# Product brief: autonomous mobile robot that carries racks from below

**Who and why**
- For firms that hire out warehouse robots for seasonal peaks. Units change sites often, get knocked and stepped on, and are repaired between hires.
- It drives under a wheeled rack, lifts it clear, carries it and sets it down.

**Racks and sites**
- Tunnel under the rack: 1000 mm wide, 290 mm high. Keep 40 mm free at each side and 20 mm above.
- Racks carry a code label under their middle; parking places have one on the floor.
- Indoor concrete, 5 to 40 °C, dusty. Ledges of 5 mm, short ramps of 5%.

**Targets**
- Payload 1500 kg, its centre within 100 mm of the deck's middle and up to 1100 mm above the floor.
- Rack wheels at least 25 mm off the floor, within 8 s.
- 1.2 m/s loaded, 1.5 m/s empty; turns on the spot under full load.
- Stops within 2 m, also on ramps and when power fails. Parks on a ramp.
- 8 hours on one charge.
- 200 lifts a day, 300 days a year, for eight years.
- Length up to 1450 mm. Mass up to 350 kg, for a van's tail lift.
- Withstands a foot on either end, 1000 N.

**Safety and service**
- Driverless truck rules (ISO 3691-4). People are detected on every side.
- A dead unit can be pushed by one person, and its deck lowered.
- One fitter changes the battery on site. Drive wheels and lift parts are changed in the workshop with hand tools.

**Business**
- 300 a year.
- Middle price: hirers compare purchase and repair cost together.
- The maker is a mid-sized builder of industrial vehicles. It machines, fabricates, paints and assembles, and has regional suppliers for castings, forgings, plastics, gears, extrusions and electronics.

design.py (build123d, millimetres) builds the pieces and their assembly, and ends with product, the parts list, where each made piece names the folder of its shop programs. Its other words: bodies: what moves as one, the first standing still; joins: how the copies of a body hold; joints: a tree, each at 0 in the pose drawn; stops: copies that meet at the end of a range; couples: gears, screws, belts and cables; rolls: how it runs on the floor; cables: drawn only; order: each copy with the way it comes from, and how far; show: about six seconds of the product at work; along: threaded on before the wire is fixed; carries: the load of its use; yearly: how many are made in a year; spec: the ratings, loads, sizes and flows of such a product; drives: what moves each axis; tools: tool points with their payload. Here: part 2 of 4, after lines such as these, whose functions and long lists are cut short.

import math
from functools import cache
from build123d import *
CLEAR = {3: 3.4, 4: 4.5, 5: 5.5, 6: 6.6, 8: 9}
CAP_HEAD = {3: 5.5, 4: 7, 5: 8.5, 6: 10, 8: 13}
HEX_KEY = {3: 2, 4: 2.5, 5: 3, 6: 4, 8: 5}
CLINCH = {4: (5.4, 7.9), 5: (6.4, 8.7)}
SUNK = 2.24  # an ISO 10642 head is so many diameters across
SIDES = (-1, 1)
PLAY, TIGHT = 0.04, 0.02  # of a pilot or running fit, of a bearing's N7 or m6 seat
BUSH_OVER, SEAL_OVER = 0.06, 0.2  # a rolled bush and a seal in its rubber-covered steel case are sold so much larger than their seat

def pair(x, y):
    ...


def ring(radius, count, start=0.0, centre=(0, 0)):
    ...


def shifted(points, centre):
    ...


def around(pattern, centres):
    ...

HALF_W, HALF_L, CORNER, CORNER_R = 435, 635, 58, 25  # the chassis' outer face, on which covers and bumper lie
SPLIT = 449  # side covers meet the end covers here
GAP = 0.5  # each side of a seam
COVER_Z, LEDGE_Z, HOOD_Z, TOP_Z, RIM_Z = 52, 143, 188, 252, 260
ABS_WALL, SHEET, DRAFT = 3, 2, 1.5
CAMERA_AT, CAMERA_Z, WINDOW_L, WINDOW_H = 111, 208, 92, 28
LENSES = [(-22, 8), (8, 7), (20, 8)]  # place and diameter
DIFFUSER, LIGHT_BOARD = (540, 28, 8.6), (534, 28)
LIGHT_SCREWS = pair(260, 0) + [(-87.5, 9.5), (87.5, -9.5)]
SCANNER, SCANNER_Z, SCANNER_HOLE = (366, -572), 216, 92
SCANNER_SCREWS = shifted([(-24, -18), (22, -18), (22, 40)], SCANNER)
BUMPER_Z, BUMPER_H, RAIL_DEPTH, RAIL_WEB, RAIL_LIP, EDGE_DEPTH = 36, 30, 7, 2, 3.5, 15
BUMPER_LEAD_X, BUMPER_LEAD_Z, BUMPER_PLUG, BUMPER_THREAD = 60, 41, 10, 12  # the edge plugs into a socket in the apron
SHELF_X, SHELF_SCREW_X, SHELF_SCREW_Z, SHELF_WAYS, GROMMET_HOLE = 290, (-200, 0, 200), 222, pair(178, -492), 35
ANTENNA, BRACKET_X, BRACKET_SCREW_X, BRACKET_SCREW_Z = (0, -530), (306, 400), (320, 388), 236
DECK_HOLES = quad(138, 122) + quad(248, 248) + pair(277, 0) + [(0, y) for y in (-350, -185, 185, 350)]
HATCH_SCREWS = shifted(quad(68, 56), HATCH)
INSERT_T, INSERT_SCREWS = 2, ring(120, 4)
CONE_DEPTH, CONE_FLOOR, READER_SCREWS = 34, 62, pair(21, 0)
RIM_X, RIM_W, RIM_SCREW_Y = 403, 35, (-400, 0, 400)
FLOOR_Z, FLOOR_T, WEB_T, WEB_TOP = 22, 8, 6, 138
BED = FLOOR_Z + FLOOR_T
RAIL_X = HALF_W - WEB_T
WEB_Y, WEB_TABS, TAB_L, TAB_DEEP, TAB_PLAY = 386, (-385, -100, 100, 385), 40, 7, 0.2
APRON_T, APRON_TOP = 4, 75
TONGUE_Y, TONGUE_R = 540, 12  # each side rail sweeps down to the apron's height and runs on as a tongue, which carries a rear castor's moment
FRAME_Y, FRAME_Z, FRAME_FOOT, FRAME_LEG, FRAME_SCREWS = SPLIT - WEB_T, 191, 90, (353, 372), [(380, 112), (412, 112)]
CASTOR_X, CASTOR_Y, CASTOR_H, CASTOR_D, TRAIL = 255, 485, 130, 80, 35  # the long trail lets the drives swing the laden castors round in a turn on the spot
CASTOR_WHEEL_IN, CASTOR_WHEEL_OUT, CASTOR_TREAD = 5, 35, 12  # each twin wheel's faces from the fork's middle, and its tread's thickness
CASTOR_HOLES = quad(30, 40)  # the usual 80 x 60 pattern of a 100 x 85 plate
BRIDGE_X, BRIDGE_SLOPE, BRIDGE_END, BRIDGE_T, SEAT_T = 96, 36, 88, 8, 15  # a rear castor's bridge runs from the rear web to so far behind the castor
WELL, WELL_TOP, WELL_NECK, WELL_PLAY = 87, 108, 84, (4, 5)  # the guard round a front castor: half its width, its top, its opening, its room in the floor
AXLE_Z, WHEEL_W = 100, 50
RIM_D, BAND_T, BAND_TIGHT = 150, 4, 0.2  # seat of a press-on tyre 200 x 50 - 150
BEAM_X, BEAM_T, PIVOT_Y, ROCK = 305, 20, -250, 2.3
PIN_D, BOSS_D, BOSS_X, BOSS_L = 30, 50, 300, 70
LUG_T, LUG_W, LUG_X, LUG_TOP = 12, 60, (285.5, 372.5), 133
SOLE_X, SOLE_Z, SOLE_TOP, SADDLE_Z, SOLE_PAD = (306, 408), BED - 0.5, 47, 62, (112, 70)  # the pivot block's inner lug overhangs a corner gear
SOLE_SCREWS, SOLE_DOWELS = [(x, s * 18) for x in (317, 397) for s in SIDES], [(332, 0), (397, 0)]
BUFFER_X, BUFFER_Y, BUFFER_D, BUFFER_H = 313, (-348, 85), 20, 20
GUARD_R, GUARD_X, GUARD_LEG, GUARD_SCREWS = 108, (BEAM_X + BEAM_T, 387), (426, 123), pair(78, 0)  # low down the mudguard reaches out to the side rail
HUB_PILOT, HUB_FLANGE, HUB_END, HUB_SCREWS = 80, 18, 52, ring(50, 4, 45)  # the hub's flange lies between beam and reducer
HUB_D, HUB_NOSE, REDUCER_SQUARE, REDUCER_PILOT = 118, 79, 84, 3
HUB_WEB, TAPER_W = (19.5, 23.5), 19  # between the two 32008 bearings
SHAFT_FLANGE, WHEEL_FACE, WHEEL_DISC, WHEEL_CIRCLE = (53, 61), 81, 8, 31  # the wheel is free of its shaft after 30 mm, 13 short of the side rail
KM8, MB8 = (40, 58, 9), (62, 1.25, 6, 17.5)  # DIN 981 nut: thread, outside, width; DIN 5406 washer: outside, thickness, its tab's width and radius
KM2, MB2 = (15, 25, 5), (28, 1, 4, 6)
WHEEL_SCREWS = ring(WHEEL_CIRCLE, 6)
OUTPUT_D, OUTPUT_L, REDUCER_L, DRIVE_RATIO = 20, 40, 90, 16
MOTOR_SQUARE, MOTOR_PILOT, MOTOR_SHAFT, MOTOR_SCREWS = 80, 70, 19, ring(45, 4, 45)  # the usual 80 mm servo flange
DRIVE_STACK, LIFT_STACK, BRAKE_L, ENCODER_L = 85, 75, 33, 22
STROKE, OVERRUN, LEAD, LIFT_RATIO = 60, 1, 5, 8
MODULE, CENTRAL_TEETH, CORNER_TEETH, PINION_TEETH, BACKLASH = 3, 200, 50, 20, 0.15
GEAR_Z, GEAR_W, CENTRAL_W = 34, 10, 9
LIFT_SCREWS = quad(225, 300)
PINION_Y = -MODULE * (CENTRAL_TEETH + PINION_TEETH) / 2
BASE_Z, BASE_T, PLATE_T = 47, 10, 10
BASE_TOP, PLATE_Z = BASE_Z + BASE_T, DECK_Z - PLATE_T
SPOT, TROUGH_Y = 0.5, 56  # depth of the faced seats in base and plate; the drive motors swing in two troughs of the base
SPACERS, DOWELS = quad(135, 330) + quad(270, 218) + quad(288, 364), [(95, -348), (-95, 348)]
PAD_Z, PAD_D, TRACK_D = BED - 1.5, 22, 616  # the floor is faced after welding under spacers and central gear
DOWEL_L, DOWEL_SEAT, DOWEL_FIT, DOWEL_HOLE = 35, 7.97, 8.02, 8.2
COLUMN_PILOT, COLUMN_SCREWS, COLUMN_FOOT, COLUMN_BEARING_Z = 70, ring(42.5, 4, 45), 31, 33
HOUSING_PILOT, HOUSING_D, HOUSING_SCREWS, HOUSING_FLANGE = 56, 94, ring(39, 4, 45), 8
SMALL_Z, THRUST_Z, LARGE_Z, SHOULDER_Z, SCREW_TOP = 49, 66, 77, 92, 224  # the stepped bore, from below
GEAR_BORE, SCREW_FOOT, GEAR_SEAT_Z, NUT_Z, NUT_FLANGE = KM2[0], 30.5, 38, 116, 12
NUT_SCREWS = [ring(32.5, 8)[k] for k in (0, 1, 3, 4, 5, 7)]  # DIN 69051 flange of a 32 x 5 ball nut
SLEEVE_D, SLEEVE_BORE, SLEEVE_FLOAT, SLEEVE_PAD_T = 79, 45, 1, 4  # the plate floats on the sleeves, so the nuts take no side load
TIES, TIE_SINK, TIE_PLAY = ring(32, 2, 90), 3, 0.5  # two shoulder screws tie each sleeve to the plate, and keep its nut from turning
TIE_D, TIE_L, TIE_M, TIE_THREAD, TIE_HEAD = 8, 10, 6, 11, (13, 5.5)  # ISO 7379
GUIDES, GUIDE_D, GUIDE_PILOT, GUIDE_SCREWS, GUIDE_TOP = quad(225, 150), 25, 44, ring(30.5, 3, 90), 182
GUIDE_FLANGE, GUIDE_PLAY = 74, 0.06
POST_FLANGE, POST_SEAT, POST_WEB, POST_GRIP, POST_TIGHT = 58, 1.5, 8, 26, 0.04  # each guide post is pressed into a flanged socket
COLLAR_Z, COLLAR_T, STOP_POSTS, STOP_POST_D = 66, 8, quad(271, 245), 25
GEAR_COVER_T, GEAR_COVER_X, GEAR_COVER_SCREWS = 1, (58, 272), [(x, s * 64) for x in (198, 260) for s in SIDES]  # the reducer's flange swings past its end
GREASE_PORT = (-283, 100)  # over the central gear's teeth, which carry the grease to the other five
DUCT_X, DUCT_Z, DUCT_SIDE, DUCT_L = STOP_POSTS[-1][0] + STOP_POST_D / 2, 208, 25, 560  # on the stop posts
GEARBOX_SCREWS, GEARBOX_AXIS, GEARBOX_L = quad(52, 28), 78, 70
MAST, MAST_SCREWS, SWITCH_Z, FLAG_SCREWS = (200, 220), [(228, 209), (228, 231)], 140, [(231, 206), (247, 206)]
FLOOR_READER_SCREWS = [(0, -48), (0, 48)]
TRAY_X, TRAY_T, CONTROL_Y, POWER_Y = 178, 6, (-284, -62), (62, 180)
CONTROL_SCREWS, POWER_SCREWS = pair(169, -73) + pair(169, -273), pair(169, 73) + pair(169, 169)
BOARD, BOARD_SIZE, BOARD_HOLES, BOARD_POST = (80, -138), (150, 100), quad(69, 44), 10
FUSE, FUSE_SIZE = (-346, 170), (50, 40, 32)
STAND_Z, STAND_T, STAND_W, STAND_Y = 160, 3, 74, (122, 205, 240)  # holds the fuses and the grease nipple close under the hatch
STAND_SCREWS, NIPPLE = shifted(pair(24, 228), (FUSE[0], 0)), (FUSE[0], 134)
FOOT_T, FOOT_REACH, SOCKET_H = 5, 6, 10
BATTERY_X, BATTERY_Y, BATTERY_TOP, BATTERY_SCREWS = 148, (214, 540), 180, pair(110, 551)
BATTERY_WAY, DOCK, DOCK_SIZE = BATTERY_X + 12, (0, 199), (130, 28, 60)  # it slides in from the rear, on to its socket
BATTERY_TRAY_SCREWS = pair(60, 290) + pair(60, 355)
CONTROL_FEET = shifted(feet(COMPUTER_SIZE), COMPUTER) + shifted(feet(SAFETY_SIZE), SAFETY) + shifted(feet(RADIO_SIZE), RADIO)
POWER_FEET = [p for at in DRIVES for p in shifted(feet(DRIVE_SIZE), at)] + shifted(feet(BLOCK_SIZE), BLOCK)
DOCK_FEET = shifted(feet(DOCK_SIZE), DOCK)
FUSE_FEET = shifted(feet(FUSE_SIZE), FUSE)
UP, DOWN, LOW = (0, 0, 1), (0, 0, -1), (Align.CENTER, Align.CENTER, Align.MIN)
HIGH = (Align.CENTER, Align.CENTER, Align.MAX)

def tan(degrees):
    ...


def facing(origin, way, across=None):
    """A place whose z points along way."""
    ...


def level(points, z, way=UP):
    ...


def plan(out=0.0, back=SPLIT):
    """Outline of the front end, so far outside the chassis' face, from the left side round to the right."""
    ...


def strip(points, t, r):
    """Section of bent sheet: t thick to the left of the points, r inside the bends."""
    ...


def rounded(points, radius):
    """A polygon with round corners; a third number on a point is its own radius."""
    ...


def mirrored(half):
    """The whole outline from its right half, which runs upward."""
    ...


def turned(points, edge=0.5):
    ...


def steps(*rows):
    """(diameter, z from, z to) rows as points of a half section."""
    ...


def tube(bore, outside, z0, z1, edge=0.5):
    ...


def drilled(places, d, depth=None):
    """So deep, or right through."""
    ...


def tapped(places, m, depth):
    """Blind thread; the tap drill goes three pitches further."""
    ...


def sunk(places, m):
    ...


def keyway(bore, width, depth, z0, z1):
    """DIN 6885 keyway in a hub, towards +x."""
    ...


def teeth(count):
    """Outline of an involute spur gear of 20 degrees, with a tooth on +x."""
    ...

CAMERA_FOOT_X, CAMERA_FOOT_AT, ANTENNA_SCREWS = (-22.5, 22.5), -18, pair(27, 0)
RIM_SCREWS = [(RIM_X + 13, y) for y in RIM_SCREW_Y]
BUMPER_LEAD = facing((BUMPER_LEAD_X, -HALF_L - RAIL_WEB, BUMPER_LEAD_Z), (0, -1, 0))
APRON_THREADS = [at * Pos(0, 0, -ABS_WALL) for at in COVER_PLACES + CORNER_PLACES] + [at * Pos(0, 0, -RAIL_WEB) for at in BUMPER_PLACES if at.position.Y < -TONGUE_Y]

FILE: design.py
@cache
def make_apron():
    with BuildPart() as apron:
        with BuildSketch(Plane.XY.offset(BED)):
            add(strip(plan(0, TONGUE_Y), APRON_T, CORNER_R - APRON_T))
        extrude(amount=APRON_TOP - BED)
        with BuildSketch(Plane.XZ.offset(HALF_L)):  # lets the battery out at the rear
            with Locations((0, APRON_TOP)):
                RectangleRounded(2 * BATTERY_WAY, 2 * (APRON_TOP - BASE_TOP + 1), 6)
        extrude(amount=-APRON_T, mode=Mode.SUBTRACT)
        drilled([BUMPER_LEAD * Pos(0, 0, -RAIL_WEB)], BUMPER_THREAD, APRON_T)
        drilled(APRON_THREADS, 4, APRON_T + 1)
    return apron.part


BRIDGE_TOP, BRIDGE_HOLES = CASTOR_H + BRIDGE_T, [(y, x) for x, y in CASTOR_HOLES]  # the plate lies across, so that a driver passes beside the wheels


def bridge_line(inset=0.0):
    side, top, knee = BRIDGE_X - inset, BRIDGE_TOP - inset, BRIDGE_SLOPE - inset * (2 - math.sqrt(2))
    return mirrored([(side, BED), (side, top - knee), (side - knee, top)])


@cache
def make_castor_bridge():
    """An arch over the whole of the floor's hole. With the rear web and its wall it is a closed well, which hands the castor's load to web and apron."""
    with BuildPart() as bridge:
        with BuildSketch(Plane.XZ.offset(-BRIDGE_END)):
            add(strip(bridge_line(), BRIDGE_T, 10))
        extrude(amount=BRIDGE_END + CASTOR_Y - WEB_Y - WEB_T / 2)
        drilled(BRIDGE_HOLES, 8)
    return bridge.part


@cache
def make_bridge_wall():
    """It laps half of the arch's end, which leaves a corner for the weld, and its arm ties the arch to the apron."""
    (side, _), *knees, heel = bridge_line(BRIDGE_T / 2)
    reach, top = HALF_W - APRON_T - 2.8 - CASTOR_X, APRON_TOP - 3  # it meets the apron where that begins to bend
    with BuildPart() as wall:
        with BuildSketch():
            add(rounded([(reach - 7, BED), (reach, BED + 7), (reach, top), (side, top, 20), *[(x, z, 14) for x, z in knees], heel], 0))
        extrude(amount=APRON_T)
    return wall.part


LUG_SCREWS, LUG_R = [(x + LUG_T / 2, 0) for x in LUG_X], 3


@cache
def make_pivot_block():
    """Both lugs of a rocker in one piece, bored in line before it is dowelled and screwed to its pad on the floor."""
    (inner, outer), (heel, toe) = LUG_X, SOLE_X
    with BuildPart() as block:
        with BuildSketch(Plane.XZ):
            add(rounded([(heel, SOLE_Z), (toe, SOLE_Z), (toe, SOLE_TOP), (outer + LUG_T, SOLE_TOP, LUG_R), (outer + LUG_T, LUG_TOP), (outer, LUG_TOP), (outer, SADDLE_Z, LUG_R),
                         (inner + LUG_T, SADDLE_Z, LUG_R), (inner + LUG_T, LUG_TOP), (inner, LUG_TOP), (inner, SOLE_TOP), (heel, SOLE_TOP, LUG_R)], 0))
        extrude(amount=LUG_W / 2, both=True)
        drilled([facing((BEAM_X, 0, AXLE_Z), (1, 0, 0))], PIN_D)
        drilled(level(LUG_SCREWS, LUG_TOP), 6, LUG_TOP - AXLE_Z)
        drilled(SOLE_SCREWS, CLEAR[8])
        drilled(level(SOLE_SCREWS[:2], SADDLE_Z), 14, SADDLE_Z - SOLE_TOP)
        drilled(SOLE_DOWELS, DOWEL_FIT)
    return block.part


END_FRAME_THREADS = {6: [(x, BRACKET_SCREW_Z) for x in BRACKET_SCREW_X], 5: [(x, SHELF_SCREW_Z) for x in SHELF_SCREW_X]}


@cache
def make_end_frame():
    """Its top edge is the grey strip before and behind the deck."""
    inner, outer = FRAME_LEG
    with BuildPart() as frame:
        with BuildSketch():
            add(rounded(mirrored([(inner, FRAME_Z, 12), (inner, FRAME_FOOT), (RAIL_X - 2, FRAME_FOOT), (RAIL_X - 2, WEB_TOP), (outer, WEB_TOP), (outer, FRAME_Z), (RIM_X, FRAME_Z), (RIM_X, RIM_Z, 0)]), 4))
            with Locations(*pair(100, SHELF_SCREW_Z)):
                SlotOverall(150, 28, mode=Mode.SUBTRACT)
        extrude(amount=WEB_T)
        drilled([(s * x, z) for s in SIDES for x, z in FRAME_SCREWS], CLEAR[6])
        for m, holes in END_FRAME_THREADS.items():
            drilled(holes, m)
    return frame.part


@cache
def make_rim_strip():
    with BuildPart() as rim:
        with BuildSketch():
            add(rounded([(RIM_X, -SPLIT, 0), (RIM_X + RIM_W, -SPLIT), (RIM_X + RIM_W, SPLIT), (RIM_X, SPLIT, 0)], 2))
        extrude(amount=RIM_Z - TOP_Z)
        sunk(level(RIM_SCREWS, RIM_Z - TOP_Z), 4)
    return rim.part


# ---------------------------------------------------------------- rocker and wheel hub

def stop_face(y):
    """Height, from the axle, of the beam's edge that meets the rubber stop at y."""
    return (abs(y - PIVOT_Y) + BUFFER_D / 2) * math.sin(math.radians(ROCK)) - (AXLE_Z - BED - BUFFER_H) * math.cos(math.radians(ROCK))


SEAT_L, SEAT_X = 100, CASTOR_X - 45
WELL_SCREWS = [(BEAM_X + BEAM_T / 2 - CASTOR_X, s * y) for s in SIDES for y in (14, 36)]  # from the castor's axis
WELL_THREADS = [facing((y - CASTOR_Y, WELL_TOP - AXLE_Z, BEAM_T / 2), (0, -1, 0)) for _, y in WELL_SCREWS]


@cache
def rocker_beam_blank():
    nose, toe, belly, front, rear = -CASTOR_Y - SEAT_L / 2, BUFFER_Y[0], SADDLE_Z + 3 - AXLE_Z, *[stop_face(y) for y in BUFFER_Y]
    with BuildPart() as beam:
        with BuildSketch():
            add(rounded([(108, rear, 6), (108, 0), (40, 60), (-50, 60), (-110, 52), (nose, 52, 8), (nose, WELL_TOP - AXLE_Z, 8), (toe - 32, WELL_TOP - AXLE_Z, 16), (toe - 16, front, 6), (toe + 16, front, 10), (toe + 44, belly),
                         (-100, belly), (-50, -57), (36, -57), (62, rear, 10)], 25))
            with Locations((-150, 8)):
                SlotOverall(100, 40, mode=Mode.SUBTRACT)
        extrude(amount=BEAM_T)
        drilled([(0, 0)], HUB_PILOT)
        drilled([(PIVOT_Y, 0)], BOSS_D + 0.4)
        drilled(HUB_SCREWS, CLEAR[8])
        drilled(GUARD_SCREWS, 5)
    return beam.part


@cache
def make_rocker_beam():
    with BuildPart() as beam:
        add(rocker_beam_blank())
        tapped(WELL_THREADS, 5, 10)
    return beam.part


@cache
def make_castor_guard():
    """Half of the well round a front castor. The halves hang under the rocker's beam and close round the castor's neck."""
    flat, lip = WELL - 2 * SHEET - 1, WELL_TOP - 2 * SHEET - 1 - FLOOR_Z
    with BuildPart() as guard:
        with BuildSketch(Plane.XZ.offset(GAP)):
            add(strip(mirrored([(WELL, FLOOR_Z), (WELL, WELL_TOP)]), SHEET, SHEET))
        extrude(amount=flat - GAP)
        with BuildSketch(Plane.YZ):
            add(strip([(1 - flat, WELL_TOP), (-WELL, WELL_TOP), (-WELL, FLOOR_Z)], SHEET, SHEET))
        extrude(amount=flat, both=True)
        with Locations((0, SHEET / 2 - WELL, FLOOR_Z)):  # below the bends the three walls reach into the corners
            Box(2 * (WELL - SHEET - GAP), SHEET, lip, align=LOW)
        with Locations(*[(x, y, FLOOR_Z) for x, y in pair(WELL - SHEET / 2, -flat)]):
            Box(SHEET, 2 * (WELL - flat), lip, align=LOW)
        drilled([(0, 0)], WELL_NECK)
        drilled([(s * x, y) for s in SIDES for x, y in WELL_SCREWS[:2]], CLEAR[5])
    return guard.part


GUARD_LINE = mirrored([(GUARD_R, FLOOR_Z - AXLE_Z), (GUARD_R, GUARD_R * tan(22.5)), (GUARD_R * tan(22.5), GUARD_R)])  # about the wheel's axis


@cache
def make_mudguard_wall():
    """With the arch it shuts the wheel off from gears and electrics. It rides on the rocker."""
    with BuildPart() as wall:
        with BuildSketch():
            add(rounded(GUARD_LINE, 2 * SHEET))
            Circle(58, mode=Mode.SUBTRACT)  # passes the hub and its screws
        extrude(amount=SHEET)
        drilled(GUARD_SCREWS, CLEAR[5])
    return wall.part


@cache
def make_mudguard_arch():
    (inner, outer), (reach, top) = GUARD_X, GUARD_LEG
    with BuildPart() as arch:
        with BuildSketch(Plane.XY.offset(SHEET)):
            add(strip(GUARD_LINE, SHEET, SHEET))
        extrude(amount=reach - inner - SHEET)
        with Locations((0, top - AXLE_Z, outer - inner)):  # clears the side cover's slot
            Box(3 * GUARD_R, GUARD_R, GUARD_R, align=(Align.CENTER, Align.MIN, Align.MIN), mode=Mode.SUBTRACT)
    return arch.part


BUSH_SEAT, BOSS_NECK = 34, BEAM_X + BEAM_T - BOSS_X


@cache
def make_pivot_boss():
    with BuildPart() as boss:
        revolve(turned(steps((BOSS_D, 0, BOSS_NECK), (BOSS_D + 5, BOSS_NECK, BOSS_L), (BUSH_SEAT, BOSS_L, 0))), Axis.Z)
    return boss.part


@cache
def make_castor_seat():
    with BuildPart() as seat:
        with BuildSketch():
            add(rounded([(SEAT_X - CASTOR_X, -SEAT_L / 2 - 4), (BEAM_X - CASTOR_X, -SEAT_L / 2 + 4, 0), (BEAM_X - CASTOR_X, SEAT_L / 2 - 4, 0), (SEAT_X - CASTOR_X, SEAT_L / 2 + 4)], 8))
        extrude(amount=SEAT_T)
        drilled(CASTOR_HOLES, CLEAR[8])
    return seat.part


PIN_L, DIMPLE, PULLER = LUG_X[1] + LUG_T - LUG_X[0] + 2, 2, 12  # a screw in its outer end draws it
PIN_DIMPLES = [facing((0, PIN_D / 2, x - LUG_X[0]), (0, 1, 0)) for x, _ in LUG_SCREWS]


@cache
def make_pivot_pin():
    with BuildPart() as pin:
        revolve(turned(steps((PIN_D - PLAY, 0, PIN_L), (0, PIN_L, 0)), 1), Axis.Z)
        drilled(PIN_DIMPLES, 6.5, DIMPLE)
        tapped(level([(0, 0)], PIN_L), 8, PULLER)
    return pin.part


@cache
def make_hub_housing():
    """It carries the reducer itself, so the lock nut's room depends on turned lengths only, and not on the beam's raw plate."""
    seal, recess, relief = HUB_END - 8, REDUCER_PILOT + 0.5 - HUB_FLANGE, HUB_WEB[0] - 15.5
    with BuildPart() as housing:
        revolve(turned(steps((HUB_D, -HUB_FLANGE, 0), (HUB_PILOT - PLAY, 0, BEAM_T - 1), (HUB_NOSE, BEAM_T + 1, HUB_END), (72, HUB_END, seal), (68, seal, HUB_WEB[1]), (62, HUB_WEB[1], HUB_WEB[0]),
                             (68, HUB_WEB[0], relief), (70, relief - 2, recess), (HUB_PILOT, recess, -HUB_FLANGE))), Axis.Z)
        with Locations((0, -REDUCER_SQUARE / 2, 0)):  # a flat clears the central gear
            Box(HUB_D, HUB_D, HUB_D, align=(Align.CENTER, Align.MAX, Align.CENTER), mode=Mode.SUBTRACT)
        drilled(HUB_SCREWS, CLEAR[8])
    return housing.part


CONE_BACK = HUB_WEB[0] - TAPER_W  # washer and nut lie behind it; the nut is 5.25 clear of the reducer, and the shaft's end 3.5
SHAFT_START, SHAFT_THREAD, SHAFT_END, KEY_END, WHEEL_PILOT, WHEEL_BORE = CONE_BACK - 12, CONE_BACK - 0.5, SHAFT_FLANGE[1], OUTPUT_L + 2 - HUB_FLANGE, HUB_NOSE, 40
SHAFT_SLOT, TAB_ROOM = 16, 0.25


def tab_slot(washer, end, length):
    """The slot for a lock washer's tab, on the -x side of a shaft, from its end."""
    _, _, width, radius = washer
    with BuildSketch(Plane(facing((TAB_ROOM - radius, 0, end), (-1, 0, 0), UP))) as slot:
        SlotOverall(2 * length, width + 1)
    return slot.sketch


@cache
def make_wheel_shaft():
    shoulder, flange = HUB_WEB[1] + TAPER_W, SHAFT_FLANGE[0]
    with BuildPart() as shaft:
        revolve(turned(steps((40, SHAFT_START, SHAFT_THREAD), (37.8, SHAFT_THREAD, SHAFT_THREAD + 3), (40 + TIGHT, SHAFT_THREAD + 3, shoulder), (50, shoulder, flange),
                             (WHEEL_PILOT - 0.15, flange, SHAFT_END), (28, SHAFT_END, KEY_END), (OUTPUT_D, KEY_END, SHAFT_START))), Axis.Z)
        keyway(OUTPUT_D, 6, 2.8, SHAFT_START, KEY_END)
        extrude(tab_slot(MB8, SHAFT_START, SHAFT_SLOT), 5, mode=Mode.SUBTRACT)
        drilled(WHEEL_SCREWS, 8)
    return shaft.part


DISH, DISC_FACE = SHAFT_END - 2.5, SHAFT_END + WHEEL_DISC


@cache
def make_wheel_hub():
    inner, rim = WHEEL_FACE - WHEEL_W, RIM_D - 18
    with BuildPart() as hub:
        revolve(turned(steps((RIM_D + BAND_TIGHT, inner, WHEEL_FACE), (rim, WHEEL_FACE, DISC_FACE), (WHEEL_BORE, DISC_FACE, SHAFT_END), (WHEEL_PILOT, SHAFT_END, DISH), (rim, DISH, inner))), Axis.Z)
        sunk(level(WHEEL_SCREWS, DISC_FACE), 8)
    return hub.part


@cache
def make_tyre():
    """Bought: polyurethane, cast on to its steel band."""
    with BuildPart() as tyre:
        revolve(tube(RIM_D + 2 * BAND_T, 2 * AXLE_Z, WHEEL_FACE - WHEEL_W + 1, WHEEL_FACE - 1, 0), Axis.Z)
        fillet(tyre.edges().filter_by(GeomType.CIRCLE).group_by(SortBy.RADIUS)[-1], 3)
    return tyre.part


# ---------------------------------------------------------------- lift

PINION = (0, PINION_Y)
BASE_BORES = {HOUSING_PILOT: LIFT_SCREWS, GUIDE_PILOT: GUIDES, COLUMN_PILOT: [(0, 0), PINION]}
BASE_SEATS, SEAT_Z = {HOUSING_D + 2: LIFT_SCREWS, GUIDE_FLANGE + 2: GUIDES}, BASE_TOP - SPOT
COVER_FEET = [(s * x, y) for s in SIDES for x, y in GEAR_COVER_SCREWS]
BASE_THREADS = {6: around(HOUSING_SCREWS, LIFT_SCREWS) + around(GUIDE_SCREWS, GUIDES) + shifted(GEARBOX_SCREWS, PINION) + [GREASE_PORT],
                5: CONTROL_SCREWS + POWER_SCREWS + MAST_SCREWS + BATTERY_TRAY_SCREWS, 4: FLOOR_READER_SCREWS + COVER_FEET}


@cache
def make_lift_base():
    """With the three trays and two gear covers it is the lid of the gear train."""
    edge, notch = BEAM_X - 4, LUG_X[0] - 2
    half = [(edge, 377), (edge, 296), (notch, 286), (notch, 205), (266, 190), (266, 168), (edge, 108), (edge, TROUGH_Y), (GEAR_COVER_X[0] - 4, TROUGH_Y, 3)]
    with BuildPart() as base:
        with BuildSketch():
            add(rounded(mirrored([*[(x, -y, *r) for x, y, *r in half], *reversed(half)]), 10))
            with Locations((0, -175)):
                RectangleRounded(316, 186, 20, mode=Mode.SUBTRACT)
            with Locations((0, 178)):
                RectangleRounded(300, 192, 20, mode=Mode.SUBTRACT)
        extrude(amount=BASE_T)
        for d, centres in BASE_SEATS.items():
            drilled(level(centres, BASE_T), d, SPOT)
        for d, holes in {**BASE_BORES, DOWEL_HOLE: DOWELS}.items():
            drilled(holes, d)
        for m, holes in BASE_THREADS.items():
            drilled(holes, m)
        sunk(level(SPACERS, BASE_T), 6)
        sunk(level(COLUMN_SCREWS, BASE_T), 5)
        sunk(level(STOP_POSTS, 0, DOWN), 8)
    return base.part


@cache
def make_gear_cover():
    """Shuts a trough of the base, between central gear and drive motor."""
    (start, end), side, top = GEAR_COVER_X, TROUGH_Y - 1, BASE_TOP + GEAR_COVER_T
    with BuildPart() as cover:
        with BuildSketch(Plane.YZ.offset(start)):
            add(strip([(-side - 17, BASE_TOP), (-side, BASE_TOP), (-side, BASE_Z - GEAR_COVER_T), (side, BASE_Z - GEAR_COVER_T), (side, BASE_TOP), (side + 17, BASE_TOP)], GEAR_COVER_T, GEAR_COVER_T))
        extrude(amount=end - start)
        with Locations((0, 0, top - 4)):  # its feet begin beside the trays
            Box(2 * TRAY_X + 8, 3 * TROUGH_Y, 10, align=LOW, mode=Mode.SUBTRACT)
        drilled(GEAR_COVER_SCREWS, CLEAR[4])
    return cover.part


@cache
def make_base_spacer():
    with BuildPart() as spacer:
        revolve(tube(CLEAR[6], 19, 0, BASE_Z - PAD_Z), Axis.Z)
    return spacer.part


COLUMN_D, COLUMN_BEARING = 100, (116, 8)


@cache
def make_column():
    with BuildPart() as column:
        revolve(turned(steps((105, COLUMN_FOOT, COLUMN_BEARING_Z), (COLUMN_D, COLUMN_BEARING_Z, BASE_Z), (COLUMN_PILOT - PLAY, BASE_Z, BASE_Z + 5), (58, BASE_Z + 5, COLUMN_FOOT))), Axis.Z)
        drilled(COLUMN_SCREWS, 5)
    return column.part


@cache
def make_column_ring():
    with BuildPart() as spacer:
        revolve(tube(COLUMN_D + 0.1, 106, COLUMN_BEARING_Z + COLUMN_BEARING[1], BASE_Z), Axis.Z)
    return spacer.part


CLAMP_HOLES = ring(76, 6) + ring(278, 6)  # hold the blank on mill and hobber


@cache
def make_central_gear():
    with BuildPart() as gear:
        extrude(teeth(CENTRAL_TEETH), CENTRAL_W)
        with BuildSketch() as windows:
            Circle(MODULE * CENTRAL_TEETH / 2 - 20)
            Circle(80, mode=Mode.SUBTRACT)
            with PolarLocations(0, 3, angular_range=180):
                Rectangle(MODULE * CENTRAL_TEETH, 22, mode=Mode.SUBTRACT)
            fillet(windows.vertices(), 14)
        extrude(amount=CENTRAL_W, mode=Mode.SUBTRACT)
        drilled([(0, 0)], COLUMN_BEARING[0] - 5)
        drilled(CLAMP_HOLES, 9)
        drilled(level([(0, 0)], 0, DOWN), COLUMN_BEARING[0] - 2 * TIGHT, COLUMN_BEARING_Z + COLUMN_BEARING[1] - GEAR_Z)
    return gear.part


CORNER_HOLES = ring(44, 6, 30)


@cache
def make_corner_gear():
    top, seat = SMALL_Z - GEAR_Z, GEAR_SEAT_Z - GEAR_Z
    with BuildPart() as gear:
        extrude(teeth(CORNER_TEETH), GEAR_W)
        Cylinder(13, top, align=LOW)
        revolve(turned(steps((34, 0, seat), (GEAR_BORE, seat, top), (0, top, 0)), 0), Axis.Z, mode=Mode.SUBTRACT)
        keyway(GEAR_BORE, 5, 2.3, 0, top)
        drilled(CORNER_HOLES, 25)
    return gear.part


PINION_H, PINION_HUB, PINION_SCREW_Z = 19, 38, 14.5


@cache
def make_pinion():
    with BuildPart() as pinion:
        extrude(teeth(PINION_TEETH), GEAR_W)
        Cylinder(PINION_HUB / 2, PINION_H, align=LOW)
        drilled([(0, 0)], OUTPUT_D)
        keyway(OUTPUT_D, 6, 2.8, 0, PINION_H)
        drilled([facing((-PINION_HUB / 2, 0, PINION_SCREW_Z), (-1, 0, 0))], 5, PINION_HUB / 2)
    return pinion.part


@cache
def make_screw_housing():
    """The 6205's outer ring floats, so that the thrust bearing takes all the load."""
    face, web, under = BASE_TOP + HOUSING_FLANGE, SMALL_Z + 12, LARGE_Z - 0.5
    with BuildPart() as housing:
        revolve(turned(steps((HOUSING_PILOT - PLAY, SMALL_Z, SEAT_Z), (HOUSING_D, SEAT_Z, face), (64, face, SHOULDER_Z),
                             (52, SHOULDER_Z, under), (43.5, under, THRUST_Z), (33, THRUST_Z, web), (42 - TIGHT, web, SMALL_Z))), Axis.Z)
        drilled(HOUSING_SCREWS, CLEAR[6])
    return housing.part


SLEEVE_TOP = PLATE_Z + SPOT - SLEEVE_PAD_T
TIE_Z = SLEEVE_TOP - TIE_SINK


@cache
def make_nut_sleeve():
    with BuildPart() as sleeve:
        revolve(turned(steps((SLEEVE_D, NUT_Z, SLEEVE_TOP), (SLEEVE_BORE, SLEEVE_TOP, NUT_Z + 44), (50 + PLAY, NUT_Z + 44, NUT_Z))), Axis.Z)
        tapped(level(NUT_SCREWS, NUT_Z, DOWN), 8, 16)
        drilled(level(TIES, SLEEVE_TOP), TIE_D + 0.1, TIE_SINK)
        tapped(level(TIES, TIE_Z), TIE_M, TIE_THREAD + 2)
    return sleeve.part


@cache
def make_sleeve_pad():
    """Rubber of 70 Shore A: it gives 0.2 under a quarter of the load, which evens out the four screws, and it yields sideways."""
    with BuildPart() as pad:
        with BuildSketch():
            Circle(SLEEVE_D / 2)
            Circle(SLEEVE_BORE / 2, mode=Mode.SUBTRACT)
        extrude(amount=SLEEVE_PAD_T)
        drilled(TIES, TIE_D + 0.4)
    return pad.part


WIPER_H, GUIDE_BUSH_L, COLLAR_D = 5, 25, 33
WIPER_Z, POST_D = GUIDE_TOP - WIPER_H, GUIDE_D - GUIDE_PLAY
GUIDE_FOOT, GUIDE_HEAD = COLLAR_Z + COLLAR_T, PLATE_Z + POST_SEAT - POST_WEB
GUIDE_STOP = GUIDE_FOOT + STROKE + OVERRUN


@cache
def make_guide_housing():
    face = BASE_TOP + 10
    with BuildPart() as housing:
        revolve(turned(steps((GUIDE_PILOT - PLAY, BASE_TOP - 5, SEAT_Z), (GUIDE_FLANGE, SEAT_Z, face), (46, face, GUIDE_TOP), (33, GUIDE_TOP, WIPER_Z), (28, WIPER_Z, WIPER_Z - GUIDE_BUSH_L),
                             (26, WIPER_Z - GUIDE_BUSH_L, GUIDE_STOP), (COLLAR_D + 2, GUIDE_STOP, BASE_TOP - 5))), Axis.Z)
        drilled(GUIDE_SCREWS, CLEAR[6])
    return housing.part


@cache
def make_guide_post():
    with BuildPart() as post:
        revolve(turned(steps((POST_D, GUIDE_FOOT, GUIDE_HEAD), (0, GUIDE_HEAD, GUIDE_FOOT)), 1), Axis.Z)
        tapped(level([(0, 0)], GUIDE_HEAD) + level([(0, 0)], GUIDE_FOOT, DOWN), 8, 16)
    return post.part


@cache
def make_post_socket():
    """The post's screw draws this flange against the lift plate; it takes the moment of the braking load."""
    foot, top = GUIDE_HEAD - POST_GRIP, GUIDE_HEAD + POST_WEB
    with BuildPart() as flange:
        revolve(turned(steps((42, foot, top - 12), (POST_FLANGE - PLAY, top - 12, top), (CLEAR[8], top, GUIDE_HEAD), (POST_D - POST_TIGHT, GUIDE_HEAD, foot))), Axis.Z)
    return flange.part


@cache
def make_stop_collar():
    with BuildPart() as collar:
        revolve(turned(steps((COLLAR_D, COLLAR_Z, GUIDE_FOOT), (0, GUIDE_FOOT, COLLAR_Z))), Axis.Z)
        sunk(level([(0, 0)], COLLAR_Z, DOWN), 8)
    return collar.part


DUCT_THREAD = facing((STOP_POST_D / 2, 0, DUCT_Z), (1, 0, 0))


@cache
def make_stop_post():
    with BuildPart() as post:
        revolve(turned(steps((STOP_POST_D, BASE_TOP, PLATE_Z), (0, PLATE_Z, BASE_TOP)), 1), Axis.Z)
        tapped(level([(0, 0)], BASE_TOP, DOWN), 8, 18)
        tapped([DUCT_THREAD], 5, 12)
    return post.part


PLATE_THREADS = {8: DECK_HOLES, 4: HATCH_SCREWS + INSERT_SCREWS + FLAG_SCREWS}

SLEEVE_SEAT = SLEEVE_D + 2 * SLEEVE_FLOAT + 1
TIE_HOLES, TIE_HOLE, TIE_BORE, TIE_SEAT = around(TIES, LIFT_SCREWS), TIE_D + 2 * SLEEVE_FLOAT, TIE_HEAD[0] + 2 * SLEEVE_FLOAT + 1, TIE_Z + TIE_L - TIE_PLAY - PLATE_Z


@cache
def lift_plate_blank():
    arms = [(0, 30, 296), (108, 28, 386), (236, 54, 386)]  # ribs under the deck: place, width, reach
    with BuildPart() as plate:
        with BuildSketch() as outline:
            Rectangle(540, 736)
            for y, width, reach in arms:
                with Locations((0, -y), (0, y)):
                    Rectangle(2 * reach, width)
            fillet(outline.vertices(), 8)
            with BuildSketch(mode=Mode.PRIVATE) as windows:
                Rectangle(404, 664)
                Circle(202, mode=Mode.SUBTRACT)
                Rectangle(404, 180, mode=Mode.SUBTRACT)
                with Locations(*LIFT_SCREWS):
                    Circle(48, mode=Mode.SUBTRACT)
                with Locations(*GUIDES):
                    Circle(POST_FLANGE / 2 + 6, mode=Mode.SUBTRACT)
                for x, y in LIFT_SCREWS[:2]:  # spokes from the ring to the screws
                    Rectangle(2 * math.hypot(x, y), 76, rotation=math.degrees(math.atan2(y, x)), mode=Mode.SUBTRACT)
                fillet(windows.vertices(), 6)
            add(windows.sketch, mode=Mode.SUBTRACT)
            Circle(108, mode=Mode.SUBTRACT)
            with Locations(*LIFT_SCREWS):
                Circle(20, mode=Mode.SUBTRACT)
        extrude(amount=PLATE_T)
    return plate.part


@cache
def make_lift_plate():
    with BuildPart() as plate:
        add(lift_plate_blank())
        drilled(level(LIFT_SCREWS, 0, DOWN), SLEEVE_SEAT, SPOT)
        drilled(TIE_HOLES, TIE_HOLE)
        drilled(level(TIE_HOLES, PLATE_T), TIE_BORE, PLATE_T - TIE_SEAT)
        drilled(level(GUIDES, 0, DOWN), POST_FLANGE, POST_SEAT)
        sunk(level(GUIDES, PLATE_T), 8)
        for m, holes in PLATE_THREADS.items():
            drilled(holes, m)
    return plate.part


MAST_T = 3
SWITCH_PLACES = [facing((MAST[0] + MAST_T, MAST[1], SWITCH_Z + k * STROKE), (1, 0, 0)) for k in (0, 1)]
SWITCH_SCREWS = [at * Pos(x, 0, 0) for at in SWITCH_PLACES for x in (-10, 10)]


@cache
def make_switch_mast():
    with BuildPart() as mast:
        with BuildSketch(Plane.XZ.offset(-MAST[1])):
            add(strip([(MAST[0], SWITCH_Z + STROKE + 12), (MAST[0], BASE_TOP), (MAST[0] + 40, BASE_TOP)], MAST_T, MAST_T))
        extrude(amount=20, both=True)
        drilled(MAST_SCREWS, CLEAR[5])
        drilled(SWITCH_SCREWS, 3, MAST_T)
    return mast.part


@cache
def make_switch_flag():
    """Its tab breaks the lower switch's beam when the deck is down, and the upper one's when it is up."""
    x0, x1, y = FLAG_SCREWS[0][0] - 7, FLAG_SCREWS[1][0] + 7, MAST[1] + SHEET / 2
    with BuildPart() as flag:
        with BuildSketch(Plane.YZ.offset(x0)):
            add(strip([(y, SWITCH_Z - 5), (y, PLATE_Z), (y - 23, PLATE_Z)], SHEET, SHEET))
        extrude(amount=x1 - x0)
        with Locations((MAST[0] + 11, MAST[1], SWITCH_Z)):
            Box(x0 - MAST[0] - 11, SHEET, 10, align=(Align.MIN, Align.CENTER, Align.CENTER))
        drilled(level(FLAG_SCREWS, PLATE_Z), CLEAR[4], SHEET)
    return flag.part


# ---------------------------------------------------------------- trays and boards

def tray(span, screws, threads):
    with BuildPart() as plate:
        with BuildSketch():
            with Locations((0, sum(span) / 2)):
                RectangleRounded(2 * TRAY_X, span[1] - span[0], 5)
        extrude(amount=TRAY_T)
        drilled(screws, CLEAR[5])
        for m, holes in threads.items():
            drilled(holes, m)
    return plate.part


CONTROL_THREADS = {4: CONTROL_FEET, 3: shifted(BOARD_HOLES, BOARD)}


@cache
def make_control_tray():
    """Also the front gear cover."""
    return tray(CONTROL_Y, CONTROL_SCREWS, CONTROL_THREADS)


@cache
def make_power_tray():
    """Spreads the drives' heat into the lift base."""
    return tray(POWER_Y, POWER_SCREWS, {4: POWER_FEET})


@cache
def make_battery_tray():
    """Also the rear gear cover."""
    x, front, rear = BATTERY_X + 1 + 2 * SHEET, POWER_Y[1] + 2, BATTERY_SCREWS[0][1] + 12
    with BuildPart() as channel:
        with BuildSketch(Plane.XZ.offset(-front)):
            add(strip([(-x, BASE_TOP + 36), (-x, BASE_TOP), (x, BASE_TOP), (x, BASE_TOP + 36)], SHEET, SHEET))
        extrude(amount=front - rear)
        drilled(BATTERY_TRAY_SCREWS, CLEAR[5])
        drilled(BATTERY_SCREWS, CLINCH[5][0])
        drilled(DOCK_FEET, CLINCH[4][0])
    return channel.part


@cache
def make_fuse_stand():
    front, web, rear = STAND_Y
    with BuildPart() as stand:
        with BuildSketch(Plane.YZ.offset(FUSE[0])):
            add(strip([(front, STAND_Z - STAND_T), (web, STAND_Z - STAND_T), (web, BED), (rear, BED)], STAND_T, STAND_T))
        extrude(amount=STAND_W / 2, both=True)
        drilled(STAND_SCREWS, CLEAR[5])
        drilled(FUSE_FEET, 4)
        drilled([NIPPLE], 8)
    return stand.part


def bare_board(size, holes):
    with BuildPart() as board:
        with BuildSketch():
            RectangleRounded(*size, 2)
        extrude(amount=1.6)
        drilled(holes, 3.2)
    return board.part


@cache
def make_light_board():
    return bare_board(LIGHT_BOARD, LIGHT_SCREWS)


@cache
def make_interface_board():
    return bare_board(BOARD_SIZE, BOARD_HOLES)


# ---------------------------------------------------------------- bought: fasteners and bearings

def socket(m, z, depth):
    with BuildSketch(Plane.XY.offset(z)) as hexagon:
        RegularPolygon(m / 2, 6, major_radius=False)
    extrude(hexagon.sketch, -depth, mode=Mode.SUBTRACT)


@cache
def make_screw(standard, m, length):
    tip = [(0, -length), (m / 2 - 0.4, -length), (m / 2, 0.4 - length)]
    with BuildPart() as screw:
        with BuildSketch(Plane.XZ):
            if standard == "ISO4762":
                Polygon(*tip, (m / 2, 0), (CAP_HEAD[m] / 2, 0), (CAP_HEAD[m] / 2, 0.9 * m), (CAP_HEAD[m] / 2 - 0.1 * m, m), (0, m), align=None)
            elif standard == "ISO10642":
                Polygon(*tip, (m / 2, (1 - SUNK) * m / 2), (SUNK * m / 2, 0), (0, 0), align=None)
            elif standard == "ISO4026":
                Polygon(*tip, (m / 2, 0), (0, 0), align=None)
            else:
                with BuildLine():
                    Polyline((0.38 * m, 0.55 * m), (0, 0.55 * m), *tip, (m / 2, 0), (0.95 * m, 0), (0.95 * m, 0.08 * m))
                    RadiusArc((0.38 * m, 0.55 * m), (0.95 * m, 0.08 * m), m)
                make_face()
        revolve(axis=Axis.Z)
        key = {"ISO4762": HEX_KEY[m] * 1.25, "ISO4026": m / 2}.get(standard, HEX_KEY[m])
        socket(key, screw.part.bounding_box().max.Z, 0.35 * m)
    return screw.part


@cache
def make_ring(bore, outside, width, edge=0.3):
    with BuildPart() as part:
        revolve(tube(bore, outside, 0, width, edge), Axis.Z)
    return part.part


@cache
def make_outer_ring(race, outside, width):
    """With balls and seals, which lie a little below the ring's faces."""
    land = (race + outside) / 2 + 1
    with BuildPart() as part:
        revolve(turned([(outside, 0), (outside, width), (land, width), (land, width - 0.4), (race + 0.1, width - 0.4), (race + 0.1, 0.4), (land, 0.4), (land, 0)], 0.3), Axis.Z)
    return part.part


@cache
def make_thrust_washer():
    """51105: the housing washer with its cage of balls."""
    with BuildPart() as part:
        revolve(turned(steps((42, 0, 3.2), (39, 3.2, 7.75), (28, 7.75, 3.2), (26, 3.2, 0)), 0.3), Axis.Z)
    return part.part


@cache
def make_taper_cup():
    with BuildPart() as part:
        revolve(turned([(68, 0), (68, 14.5), (63.6, 14.5), (56.5, 0)]), Axis.Z)
    return part.part


@cache
def make_taper_cone():
    with BuildPart() as part:
        revolve(turned([(40, 0), (47, 0), (47, 2), (57.4, 2), (63.5, 14.5), (63, 16.5), (54, 16.5), (54, TAPER_W), (40, TAPER_W)]), Axis.Z)
    return part.part


@cache
def make_lock_nut(thread, outside, width):
    """DIN 981 slotted nut."""
    with BuildPart() as nut:
        revolve(turned([(thread, 0), (outside, 0), (outside, width - 2), (outside - 5, width), (thread, width)], 0), Axis.Z)
        with PolarLocations(outside / 2, 4):
            Box(4, outside / 8, 3 * width, mode=Mode.SUBTRACT)
    return nut.part


@cache
def make_lock_washer(nut, washer):
    """DIN 5406: its inner tab lies in the shaft's slot, and one tooth is bent up into the nut's."""
    (thread, across, width), (outside, thick, tab, radius) = nut, washer
    with BuildPart() as part:
        with BuildSketch():
            Circle(across / 2 - 2)
            with PolarLocations(across / 2 - 3, 12, 30, 300, endpoint=True):
                Rectangle((outside - across) / 2 + 2.9, across / 10, align=(Align.MIN, Align.CENTER))
            Circle(thread / 2, mode=Mode.SUBTRACT)
            with Locations((-radius, 0)):
                Rectangle(thread / 2 + 1 - radius, tab, align=(Align.MAX, Align.CENTER))
            with Locations((across / 2 - 3, 0)):
                Rectangle(1.2 + thick, across / 10, align=(Align.MIN, Align.CENTER))
        extrude(amount=thick)
        with Locations((across / 2 - 1.8, 0, 0)):
            Box(thick, across / 10, thick + width / 2, align=(Align.MIN, Align.CENTER, Align.MIN))
    return part.part


@cache
def make_shoulder_screw():
    """ISO 7379; the shoulder seats on z = 0."""
    head, high = TIE_HEAD
    with BuildPart() as screw:
        revolve(turned(steps((TIE_M, -TIE_THREAD, -2.6), (4.6, -2.6, 0), (TIE_D, 0, TIE_L), (head, TIE_L, TIE_L + high), (0, TIE_L + high, -TIE_THREAD)), 0.25), Axis.Z)
        socket(HEX_KEY[TIE_M], TIE_L + high, 3.3)
    return screw.part


@cache
def make_oil_seal():
    with BuildPart() as seal:
        revolve(turned([(72 + SEAL_OVER, 0), (72 + SEAL_OVER, 8), (53, 8), (50, 3), (52, 1.5), (56, 6), (68, 6), (68, 0)], 0), Axis.Z)
    return seal.part


@cache
def make_pivot_bush():
    with BuildPart() as bush:
        revolve(turned(steps((BUSH_SEAT + BUSH_OVER, -24, 0), (42, 0, 2), (PIN_D, 2, -24)), 0.3), Axis.Z)
    return bush.part


@cache
def make_plug(diameter, length, edge=0.5):
    with BuildPart() as plug:
        revolve(turned(steps((diameter, 0, length), (0, length, 0)), edge), Axis.Z)
    return plug.part


@cache
def make_clinch_nut(m):
    with BuildPart() as nut:
        revolve(turned(steps((CLINCH[m][0], -0.9, 0), (CLINCH[m][1], 0, 2), (m, 2, -0.9)), 0), Axis.Z)
    return nut.part


@cache
def make_nut():
    """ISO 7040 M8, with its nylon ring."""
    with BuildPart() as nut:
        with BuildSketch():
            RegularPolygon(6.5, 6, major_radius=False)
        extrude(amount=6.8)
        revolve(turned([(0, 6.8), (12.2, 6.8), (10.4, 9.2), (0, 9.2)], 0), Axis.Z)
        drilled([(0, 0)], 8)
    return nut.part


@cache
def make_grommet():
    bore, outside, flange = 28, 41, 2.2
    with BuildPart() as grommet:
        with Locations((0, 0, flange / 2), (0, 0, -SHEET - flange / 2)):
            Cylinder(outside / 2, flange)
        fillet(grommet.edges(), 0.4 * flange)
        Cylinder(GROMMET_HOLE / 2, SHEET, align=HIGH)
        drilled([(0, 0)], bore)
        fillet(grommet.edges().filter_by(GeomType.CIRCLE).filter_by(lambda e: abs(e.radius - bore / 2) < 0.01), 0.2 * flange)
    return grommet.part


@cache
def make_standoff(m, length, stud):
    with BuildPart() as post:
        with BuildSketch():
            RegularPolygon(CAP_HEAD[m] / 2, 6, major_radius=False)
        extrude(amount=length)
        Cylinder(m / 2, stud, align=HIGH)
        drilled(level([(0, 0)], length), m, 2 * m)
    return post.part


@cache
def make_buffer():
    with BuildPart() as buffer:
        Cylinder(BUFFER_D / 2, BUFFER_H, align=LOW)
        Cylinder(3, FLOOR_T, align=HIGH)
    return buffer.part


@cache
def make_key():
    with BuildPart() as key:
        with BuildSketch():
            SlotOverall(10, 5)
        extrude(amount=5)
    return key.part


# ---------------------------------------------------------------- bought: motors, reducers, ball screws, castors

def square(side, z0, z1, corner):
    with BuildSketch(Plane.XY.offset(z0)) as outline:
        Rectangle(side, side)
        chamfer(outline.vertices(), corner)
    extrude(outline.sketch, z1 - z0)


def shaft_key(diameter, z0, z1):
    """The 6 x 6 key that comes in the shaft, towards +x."""
    with Locations((0, 0, z0)):
        Box(diameter / 2 + 2.5, 6, z1 - z0, align=(Align.MIN, Align.CENTER, Align.MIN))


def plug_socket(place, diameter):
    with Locations(place):
        Cylinder(diameter / 2, SOCKET_H, align=LOW)
        with Locations((diameter / 2, 0, 0)):
            Box(2, 2, SOCKET_H - 2, align=LOW)  # its key


def motor_sockets(stack):
    """Power, brake, and the encoder's two channels."""
    return [*[facing((0, MOTOR_SQUARE / 2, z - stack), (0, 1, 0)) for z in (16, -BRAKE_L / 2)], *[facing((s * 9, 34, -stack - BRAKE_L - ENCODER_L / 2), (0, 1, 0)) for s in SIDES]]


@cache
def make_motor_stator(stack):
    with BuildPart() as stator:
        square(MOTOR_SQUARE, -8, 0, 3)
        square(MOTOR_SQUARE, -stack, -8, 25)
        Cylinder(MOTOR_PILOT / 2 - 0.02, 3, align=LOW)
        revolve(turned(steps((14.1, -stack, 10 - stack), (66, 10 - stack, 18 - stack), (45, 18 - stack, -18), (66, -18, -10), (MOTOR_SHAFT + 0.1, -10, 3), (0, 3, -stack)), 0), Axis.Z, mode=Mode.SUBTRACT)
        drilled(MOTOR_SCREWS, CLEAR[6])
        plug_socket(motor_sockets(stack)[0], 20)
    return stator.part


@cache
def make_motor_rotor(stack):
    tail = -stack - BRAKE_L
    with BuildPart() as rotor:
        revolve(turned(steps((40, tail - 12, tail - 10), (14, tail - 10, tail + 10), (58, tail + 10, tail + 14), (14, tail + 14, 17 - stack), (44, 17 - stack, -17), (MOTOR_SHAFT, -17, 35), (0, 35, tail - 12))), Axis.Z)
        shaft_key(MOTOR_SHAFT, 8, 32)
    return rotor.part


@cache
def make_motor_brake(stack):
    tail = -stack - BRAKE_L
    with BuildPart() as brake:
        square(MOTOR_SQUARE, tail, -stack, 25)
        revolve(turned(steps((15, tail, tail + 9.5), (62, tail + 9.5, tail + 14.5), (15, tail + 14.5, -stack), (0, -stack, tail)), 0), Axis.Z, mode=Mode.SUBTRACT)
        plug_socket(motor_sockets(stack)[1], 12)
    return brake.part


@cache
def make_motor_encoder(stack):
    tail = -stack - BRAKE_L
    with BuildPart() as encoder:
        square(68, tail - ENCODER_L, tail, 16)
        drilled(level([(0, 0)], tail), 46, ENCODER_L - 6)
        for at in motor_sockets(stack)[2:]:
            plug_socket(at, 12)
    return encoder.part


def motor_adapter(z):
    """The face that takes the servo motor, at z and looking down."""
    square(MOTOR_SQUARE, z, z + 16, 3)
    drilled(level([(0, 0)], z, DOWN), MOTOR_PILOT, 3.5)
    drilled(level([(0, 0)], z, DOWN), 36.2, 10.05)
    drilled(level(MOTOR_SCREWS, z, DOWN), 6, 16)


@cache
def make_reducer_housing():
    with BuildPart() as housing:
        square(REDUCER_SQUARE, -12, 0, 2)
        revolve(turned(steps((80, -REDUCER_L + 10, -12), (HUB_PILOT - 0.04, -12, REDUCER_PILOT), (0, REDUCER_PILOT, -REDUCER_L + 10))), Axis.Z)
        motor_adapter(-REDUCER_L)
        revolve(turned(steps((32.1, -REDUCER_L, -54), (68, -54, -10), (30.1, -10, REDUCER_PILOT), (0, REDUCER_PILOT, -REDUCER_L)), 0), Axis.Z, mode=Mode.SUBTRACT)
        drilled(level(HUB_SCREWS, 0), 8, 12)
    return housing.part


@cache
def make_reducer_output():
    with BuildPart() as carrier:
        revolve(turned(steps((64, -19, -10.1), (30, -10.1, 2), (OUTPUT_D - 0.02, 2, OUTPUT_L), (0, OUTPUT_L, -19))), Axis.Z)
        shaft_key(OUTPUT_D, 8, OUTPUT_L - 4)
        with Locations(*level(ring(21.2, 3), -19)):
            Cylinder(12.4, 30, align=HIGH)  # planets
    return carrier.part


def input_hub(z, end):
    """Takes the motor's keyed shaft; z is the motor's face."""
    revolve(turned(steps((36, z + 4, z + 10), (32, z + 10, z + 38), (16.6, z + 38, end), (0, end, z + 35.5), (MOTOR_SHAFT + 0.02, z + 35.5, z + 4))), Axis.Z)
    keyway(MOTOR_SHAFT, 6, 2.8, z, z + 34)


@cache
def make_reducer_input():
    with BuildPart() as sun:
        input_hub(-REDUCER_L, -19.5)
    return sun.part


GEARBOX_INPUT = facing((0, -GEARBOX_L, GEARBOX_AXIS), (0, 1, 0), (0, 0, 1))  # the motor's face; the output points down from z = 0


@cache
def make_gearbox_housing():
    with BuildPart() as adapter:
        Cylinder(38, 30, align=LOW)
        motor_adapter(0)
    with BuildPart() as housing:
        with BuildSketch():
            RectangleRounded(124, 80, 6)
        extrude(amount=10)
        Cylinder(COLUMN_PILOT / 2 - 0.02, 3, align=HIGH)
        Cylinder(39, 40, align=LOW)
        square(80, GEARBOX_AXIS - 40, GEARBOX_AXIS + 40, 4)
        add(GEARBOX_INPUT * adapter.part)
        revolve(turned(steps((30.1, -3, 12), (66, 12, GEARBOX_AXIS + 30), (0, GEARBOX_AXIS + 30, -3)), 0), Axis.Z, mode=Mode.SUBTRACT)
        drilled([GEARBOX_INPUT * Pos(0, 0, 45)], 32.1, 45)
        drilled(GEARBOX_SCREWS, CLEAR[6])
    return housing.part


@cache
def make_gearbox_output():
    end = GEAR_Z - BASE_TOP
    with BuildPart() as shaft:
        revolve(turned([*steps((OUTPUT_D - 0.02, end, end + PINION_H), (30, end + PINION_H, 12.1), (62, 12.1, 36), (24, 36, GEARBOX_AXIS - 20)), (56, GEARBOX_AXIS - 20), (56, GEARBOX_AXIS - 9), (0, GEARBOX_AXIS - 9), (0, end)]), Axis.Z)
        shaft_key(OUTPUT_D, end + 2, end + PINION_H - 2)
    return shaft.part


@cache
def make_gearbox_input():
    with BuildPart() as pinion:
        input_hub(0, 56)
    return pinion.part


KEY_PLACE = facing((GEAR_BORE / 2 - 3, 0, (GEAR_SEAT_Z + SMALL_Z) / 2), (1, 0, 0), (0, 0, 1))


@cache
def make_ball_screw():
    with BuildPart() as screw:
        revolve(turned(steps((GEAR_BORE, SCREW_FOOT, SMALL_Z + 0.5), (20, SMALL_Z + 0.5, SMALL_Z + 12), (25, SMALL_Z + 12, SHOULDER_Z), (32, SHOULDER_Z, SCREW_TOP), (0, SCREW_TOP, SCREW_FOOT))), Axis.Z)
        with BuildSketch(Plane(KEY_PLACE)):
            SlotOverall(10, 5)
        extrude(amount=5, mode=Mode.SUBTRACT)
        extrude(tab_slot(MB2, SCREW_FOOT, 10), 3, mode=Mode.SUBTRACT)
    return screw.part


@cache
def make_ball_nut():
    with BuildPart() as nut:
        revolve(turned(steps((80, NUT_Z - NUT_FLANGE, NUT_Z), (50, NUT_Z, NUT_Z + 40), (32.4, NUT_Z + 40, NUT_Z - NUT_FLANGE))), Axis.Z)
        Box(80, 62, 2 * RIM_Z, mode=Mode.INTERSECT)
        drilled(NUT_SCREWS, CLEAR[8])
    return nut.part


RACE_Z, CASTOR_AXLE = CASTOR_H - 16, facing((0, TRAIL, CASTOR_D / 2), (1, 0, 0))


@cache
def make_castor_plate():
    with BuildPart() as plate:
        with BuildSketch(Plane.XY.offset(CASTOR_H)):
            RectangleRounded(85, 100, 8)
        extrude(amount=-8)
        revolve(turned(steps((34, RACE_Z - 13, RACE_Z - 10.05), (24, RACE_Z - 10.05, RACE_Z), (78, RACE_Z, CASTOR_H), (0, CASTOR_H, RACE_Z - 13))), Axis.Z)
        drilled(CASTOR_HOLES, CLEAR[8])
    return plate.part


@cache
def make_castor_fork():
    with BuildPart() as fork:
        with BuildSketch(Plane.YZ):
            add(rounded([(-36, RACE_Z - 5, 0), (-30, RACE_Z - 26), (TRAIL - 14, CASTOR_D / 2 - 16), (TRAIL + 18, CASTOR_D / 2 - 16), (38, RACE_Z - 5, 0)], 10))
        extrude(amount=CASTOR_WHEEL_IN - 0.1, both=True)
        revolve(tube(24, 80, RACE_Z - 10, RACE_Z), Axis.Z)
        revolve(turned(steps((36, RACE_Z - 14, RACE_Z - 10), (24.1, RACE_Z - 10, RACE_Z), (0, RACE_Z, RACE_Z - 14)), 0), Axis.Z, mode=Mode.SUBTRACT)
        with Locations(CASTOR_AXLE):
            Cylinder(7.5, 66)
            with Locations((0, 0, -33.55), (0, 0, 33.55)):
                Cylinder(12, 3)
    return fork.part


@cache
def make_castor_wheel():
    inner, outer, rim = CASTOR_WHEEL_IN, CASTOR_WHEEL_OUT, CASTOR_D - 2 * CASTOR_TREAD
    with BuildPart() as wheel:
        revolve(turned([(15.1, inner), (CASTOR_D, inner), (CASTOR_D, outer), (rim, outer), (rim - 4, outer - 3), (15.1, outer - 3)], 0), Axis.Z)
        fillet(wheel.edges().filter_by(GeomType.CIRCLE).group_by(SortBy.RADIUS)[-1], 3)
    return wheel.part


# ---------------------------------------------------------------- bought: sensors, buttons and electrical units

SCANNER_H, SCANNER_BODY, SCANNER_LIP = 80, 33, 4
SCANNER_THREADS = level(shifted(SCANNER_SCREWS, (-SCANNER[0], -SCANNER[1])), 0)
SCANNER_SOCKET = facing((SCANNER[0] - 26, SCANNER[1] + 58, SCANNER_Z - 15), (0, 1, 0))


@cache
def make_scanner():
    foot = -SCANNER_H
    with BuildPart() as scanner:
        with BuildSketch():
            add(rounded([(-54, -30), (-30, -54), (16, -54), (54, -16), (54, 58), (-54, 58)], 5))
        extrude(amount=-SCANNER_BODY)
        with BuildSketch(Plane.XY.offset(-SCANNER_BODY)):  # a lip shades the window, under the hood's corner
            add(rounded([(-30, -40), (-30, -54), (19, -59), (66, -12), (54, 20), (30, 20)], 5))
        extrude(amount=SCANNER_LIP)
        revolve(turned([(0, -SCANNER_BODY), (88, -SCANNER_BODY), (74, foot + 13), (88, foot + 11), (88, foot), (0, foot)], 1), Axis.Z)
        drilled(SCANNER_THREADS, 5, 10)
        plug_socket(Pos(-SCANNER[0], -SCANNER[1], -SCANNER_Z) * SCANNER_SOCKET, 14)
    return scanner.part


CAMERA_DEEP, CAMERA_FOOT = 28, CAMERA_Z - HOOD_Z - SHEET
CAMERA_SOCKET = facing((0, 0, -CAMERA_DEEP), DOWN)
CAMERA_THREADS = [facing((x, -CAMERA_FOOT, CAMERA_FOOT_AT), (0, -1, 0)) for x in CAMERA_FOOT_X]


def shelf_unit():
    """Case behind a fascia wing, on a foot with two M3 holes."""
    with BuildPart() as case:
        with BuildSketch(Plane.XY.offset(-2.5)):
            SlotOverall(90, 26)
        extrude(amount=2.5 - CAMERA_DEEP)
        with Locations((0, -CAMERA_FOOT, CAMERA_FOOT_AT)):
            Box(58, CAMERA_FOOT, 18, align=(Align.CENTER, Align.MIN, Align.CENTER))
        drilled(CAMERA_THREADS, 3, 8)
        plug_socket(CAMERA_SOCKET, 9)
    return case.part


@cache
def make_depth_camera():
    with BuildPart() as camera:
        add(shelf_unit())
        for x, d in LENSES:
            with Locations((x, 0, -2.5)):
                Cylinder(d / 2 - 0.5, 2.5, align=LOW)
    return camera.part


@cache
def make_speaker():
    with BuildPart() as speaker:
        add(shelf_unit())
        drilled(level(pair(20, 0), -2.5), 20, 2)
    return speaker.part


ANTENNA_SOCKET = facing((0, 18, 10), (0, 1, 0))


@cache
def make_antenna():
    with BuildPart() as antenna:
        with BuildSketch():
            SlotOverall(70, 36)
        extrude(amount=24)
        fillet(antenna.edges().group_by(Axis.Z)[-1], 7)
        drilled(level(ANTENNA_SCREWS, 0, DOWN), 3, 8)
        plug_socket(ANTENNA_SOCKET, 7)
    return antenna.part


READER_H, READER_SOCKET = 36, facing((0, 0, -36), DOWN)


@cache
def make_code_reader():
    """Looks along +z; it is held by its face or by its two ears."""
    with BuildPart() as reader:
        with BuildSketch():
            RectangleRounded(50, 50, 6)
        extrude(amount=-READER_H)
        with BuildSketch():
            SlotOverall(110, 14, rotation=90)
        extrude(amount=-FOOT_T)
        revolve(turned([(0, 0), (26, 0), (26, 5), (20, 5), (18, 4), (0, 4)], 0), Axis.Z)
        drilled(level(READER_SCREWS, 0), 3, 8)
        drilled(FLOOR_READER_SCREWS, CLEAR[4])
        plug_socket(READER_SOCKET, 12)
    return reader.part


@cache
def make_limit_switch():
    with BuildPart() as switch:
        Box(27, 8, 3, align=LOW)
        with Locations(*pair(4.5, 0)):
            Box(4, 8, 17, align=LOW)
        with Locations((0, -4, 0)):
            Box(13, 8, 6, align=(Align.CENTER, Align.MAX, Align.MIN))
        drilled(pair(10, 0), CLEAR[3])
    return switch.part


STOP_RING_T, STOP_DEEP = 1.5, 42


@cache
def make_stop_body():
    with BuildPart() as body:
        revolve(turned([*steps((22, -14, STOP_RING_T), (29, STOP_RING_T, 6), (16.2, 6, -4)), (0, -4), (0, -14)]), Axis.Z)
    return body.part


@cache
def make_stop_head():
    with BuildPart() as head:
        revolve(turned([(0, 0), (16, 0), (16, 10), (31, 10), (31, 21), (0, 21)], 0), Axis.Z)
        fillet(head.edges().group_by(Axis.Z)[-1], 4)
        with Locations((0, 0, 10)):
            with PolarLocations(16.4, 12):
                Cylinder(1.6, 12, align=LOW, mode=Mode.SUBTRACT)
    return head.part


@cache
def make_key_switch():
    with BuildPart() as body:
        revolve(turned([*steps((22, -13, 0), (29, 0, 5), (21, 5, 12)), (0, 12), (0, -13)]), Axis.Z)
        with Locations((0, 0, 12)):
            Box(2, 9, 8, align=HIGH, mode=Mode.SUBTRACT)
    return body.part


@cache
def make_contacts(panel):
    """Contact block of a 22 mm switch, behind a panel so thick."""
    with BuildPart() as contacts:
        square(29, -20, -panel, 3)
        drilled(level([(0, 0)], -panel), 22, 12)
        with Locations(*level(pair(5, 0), -20)):
            Box(9.7, 34, STOP_DEEP - 20, align=HIGH)
    return contacts.part


RESET_DEEP = 30
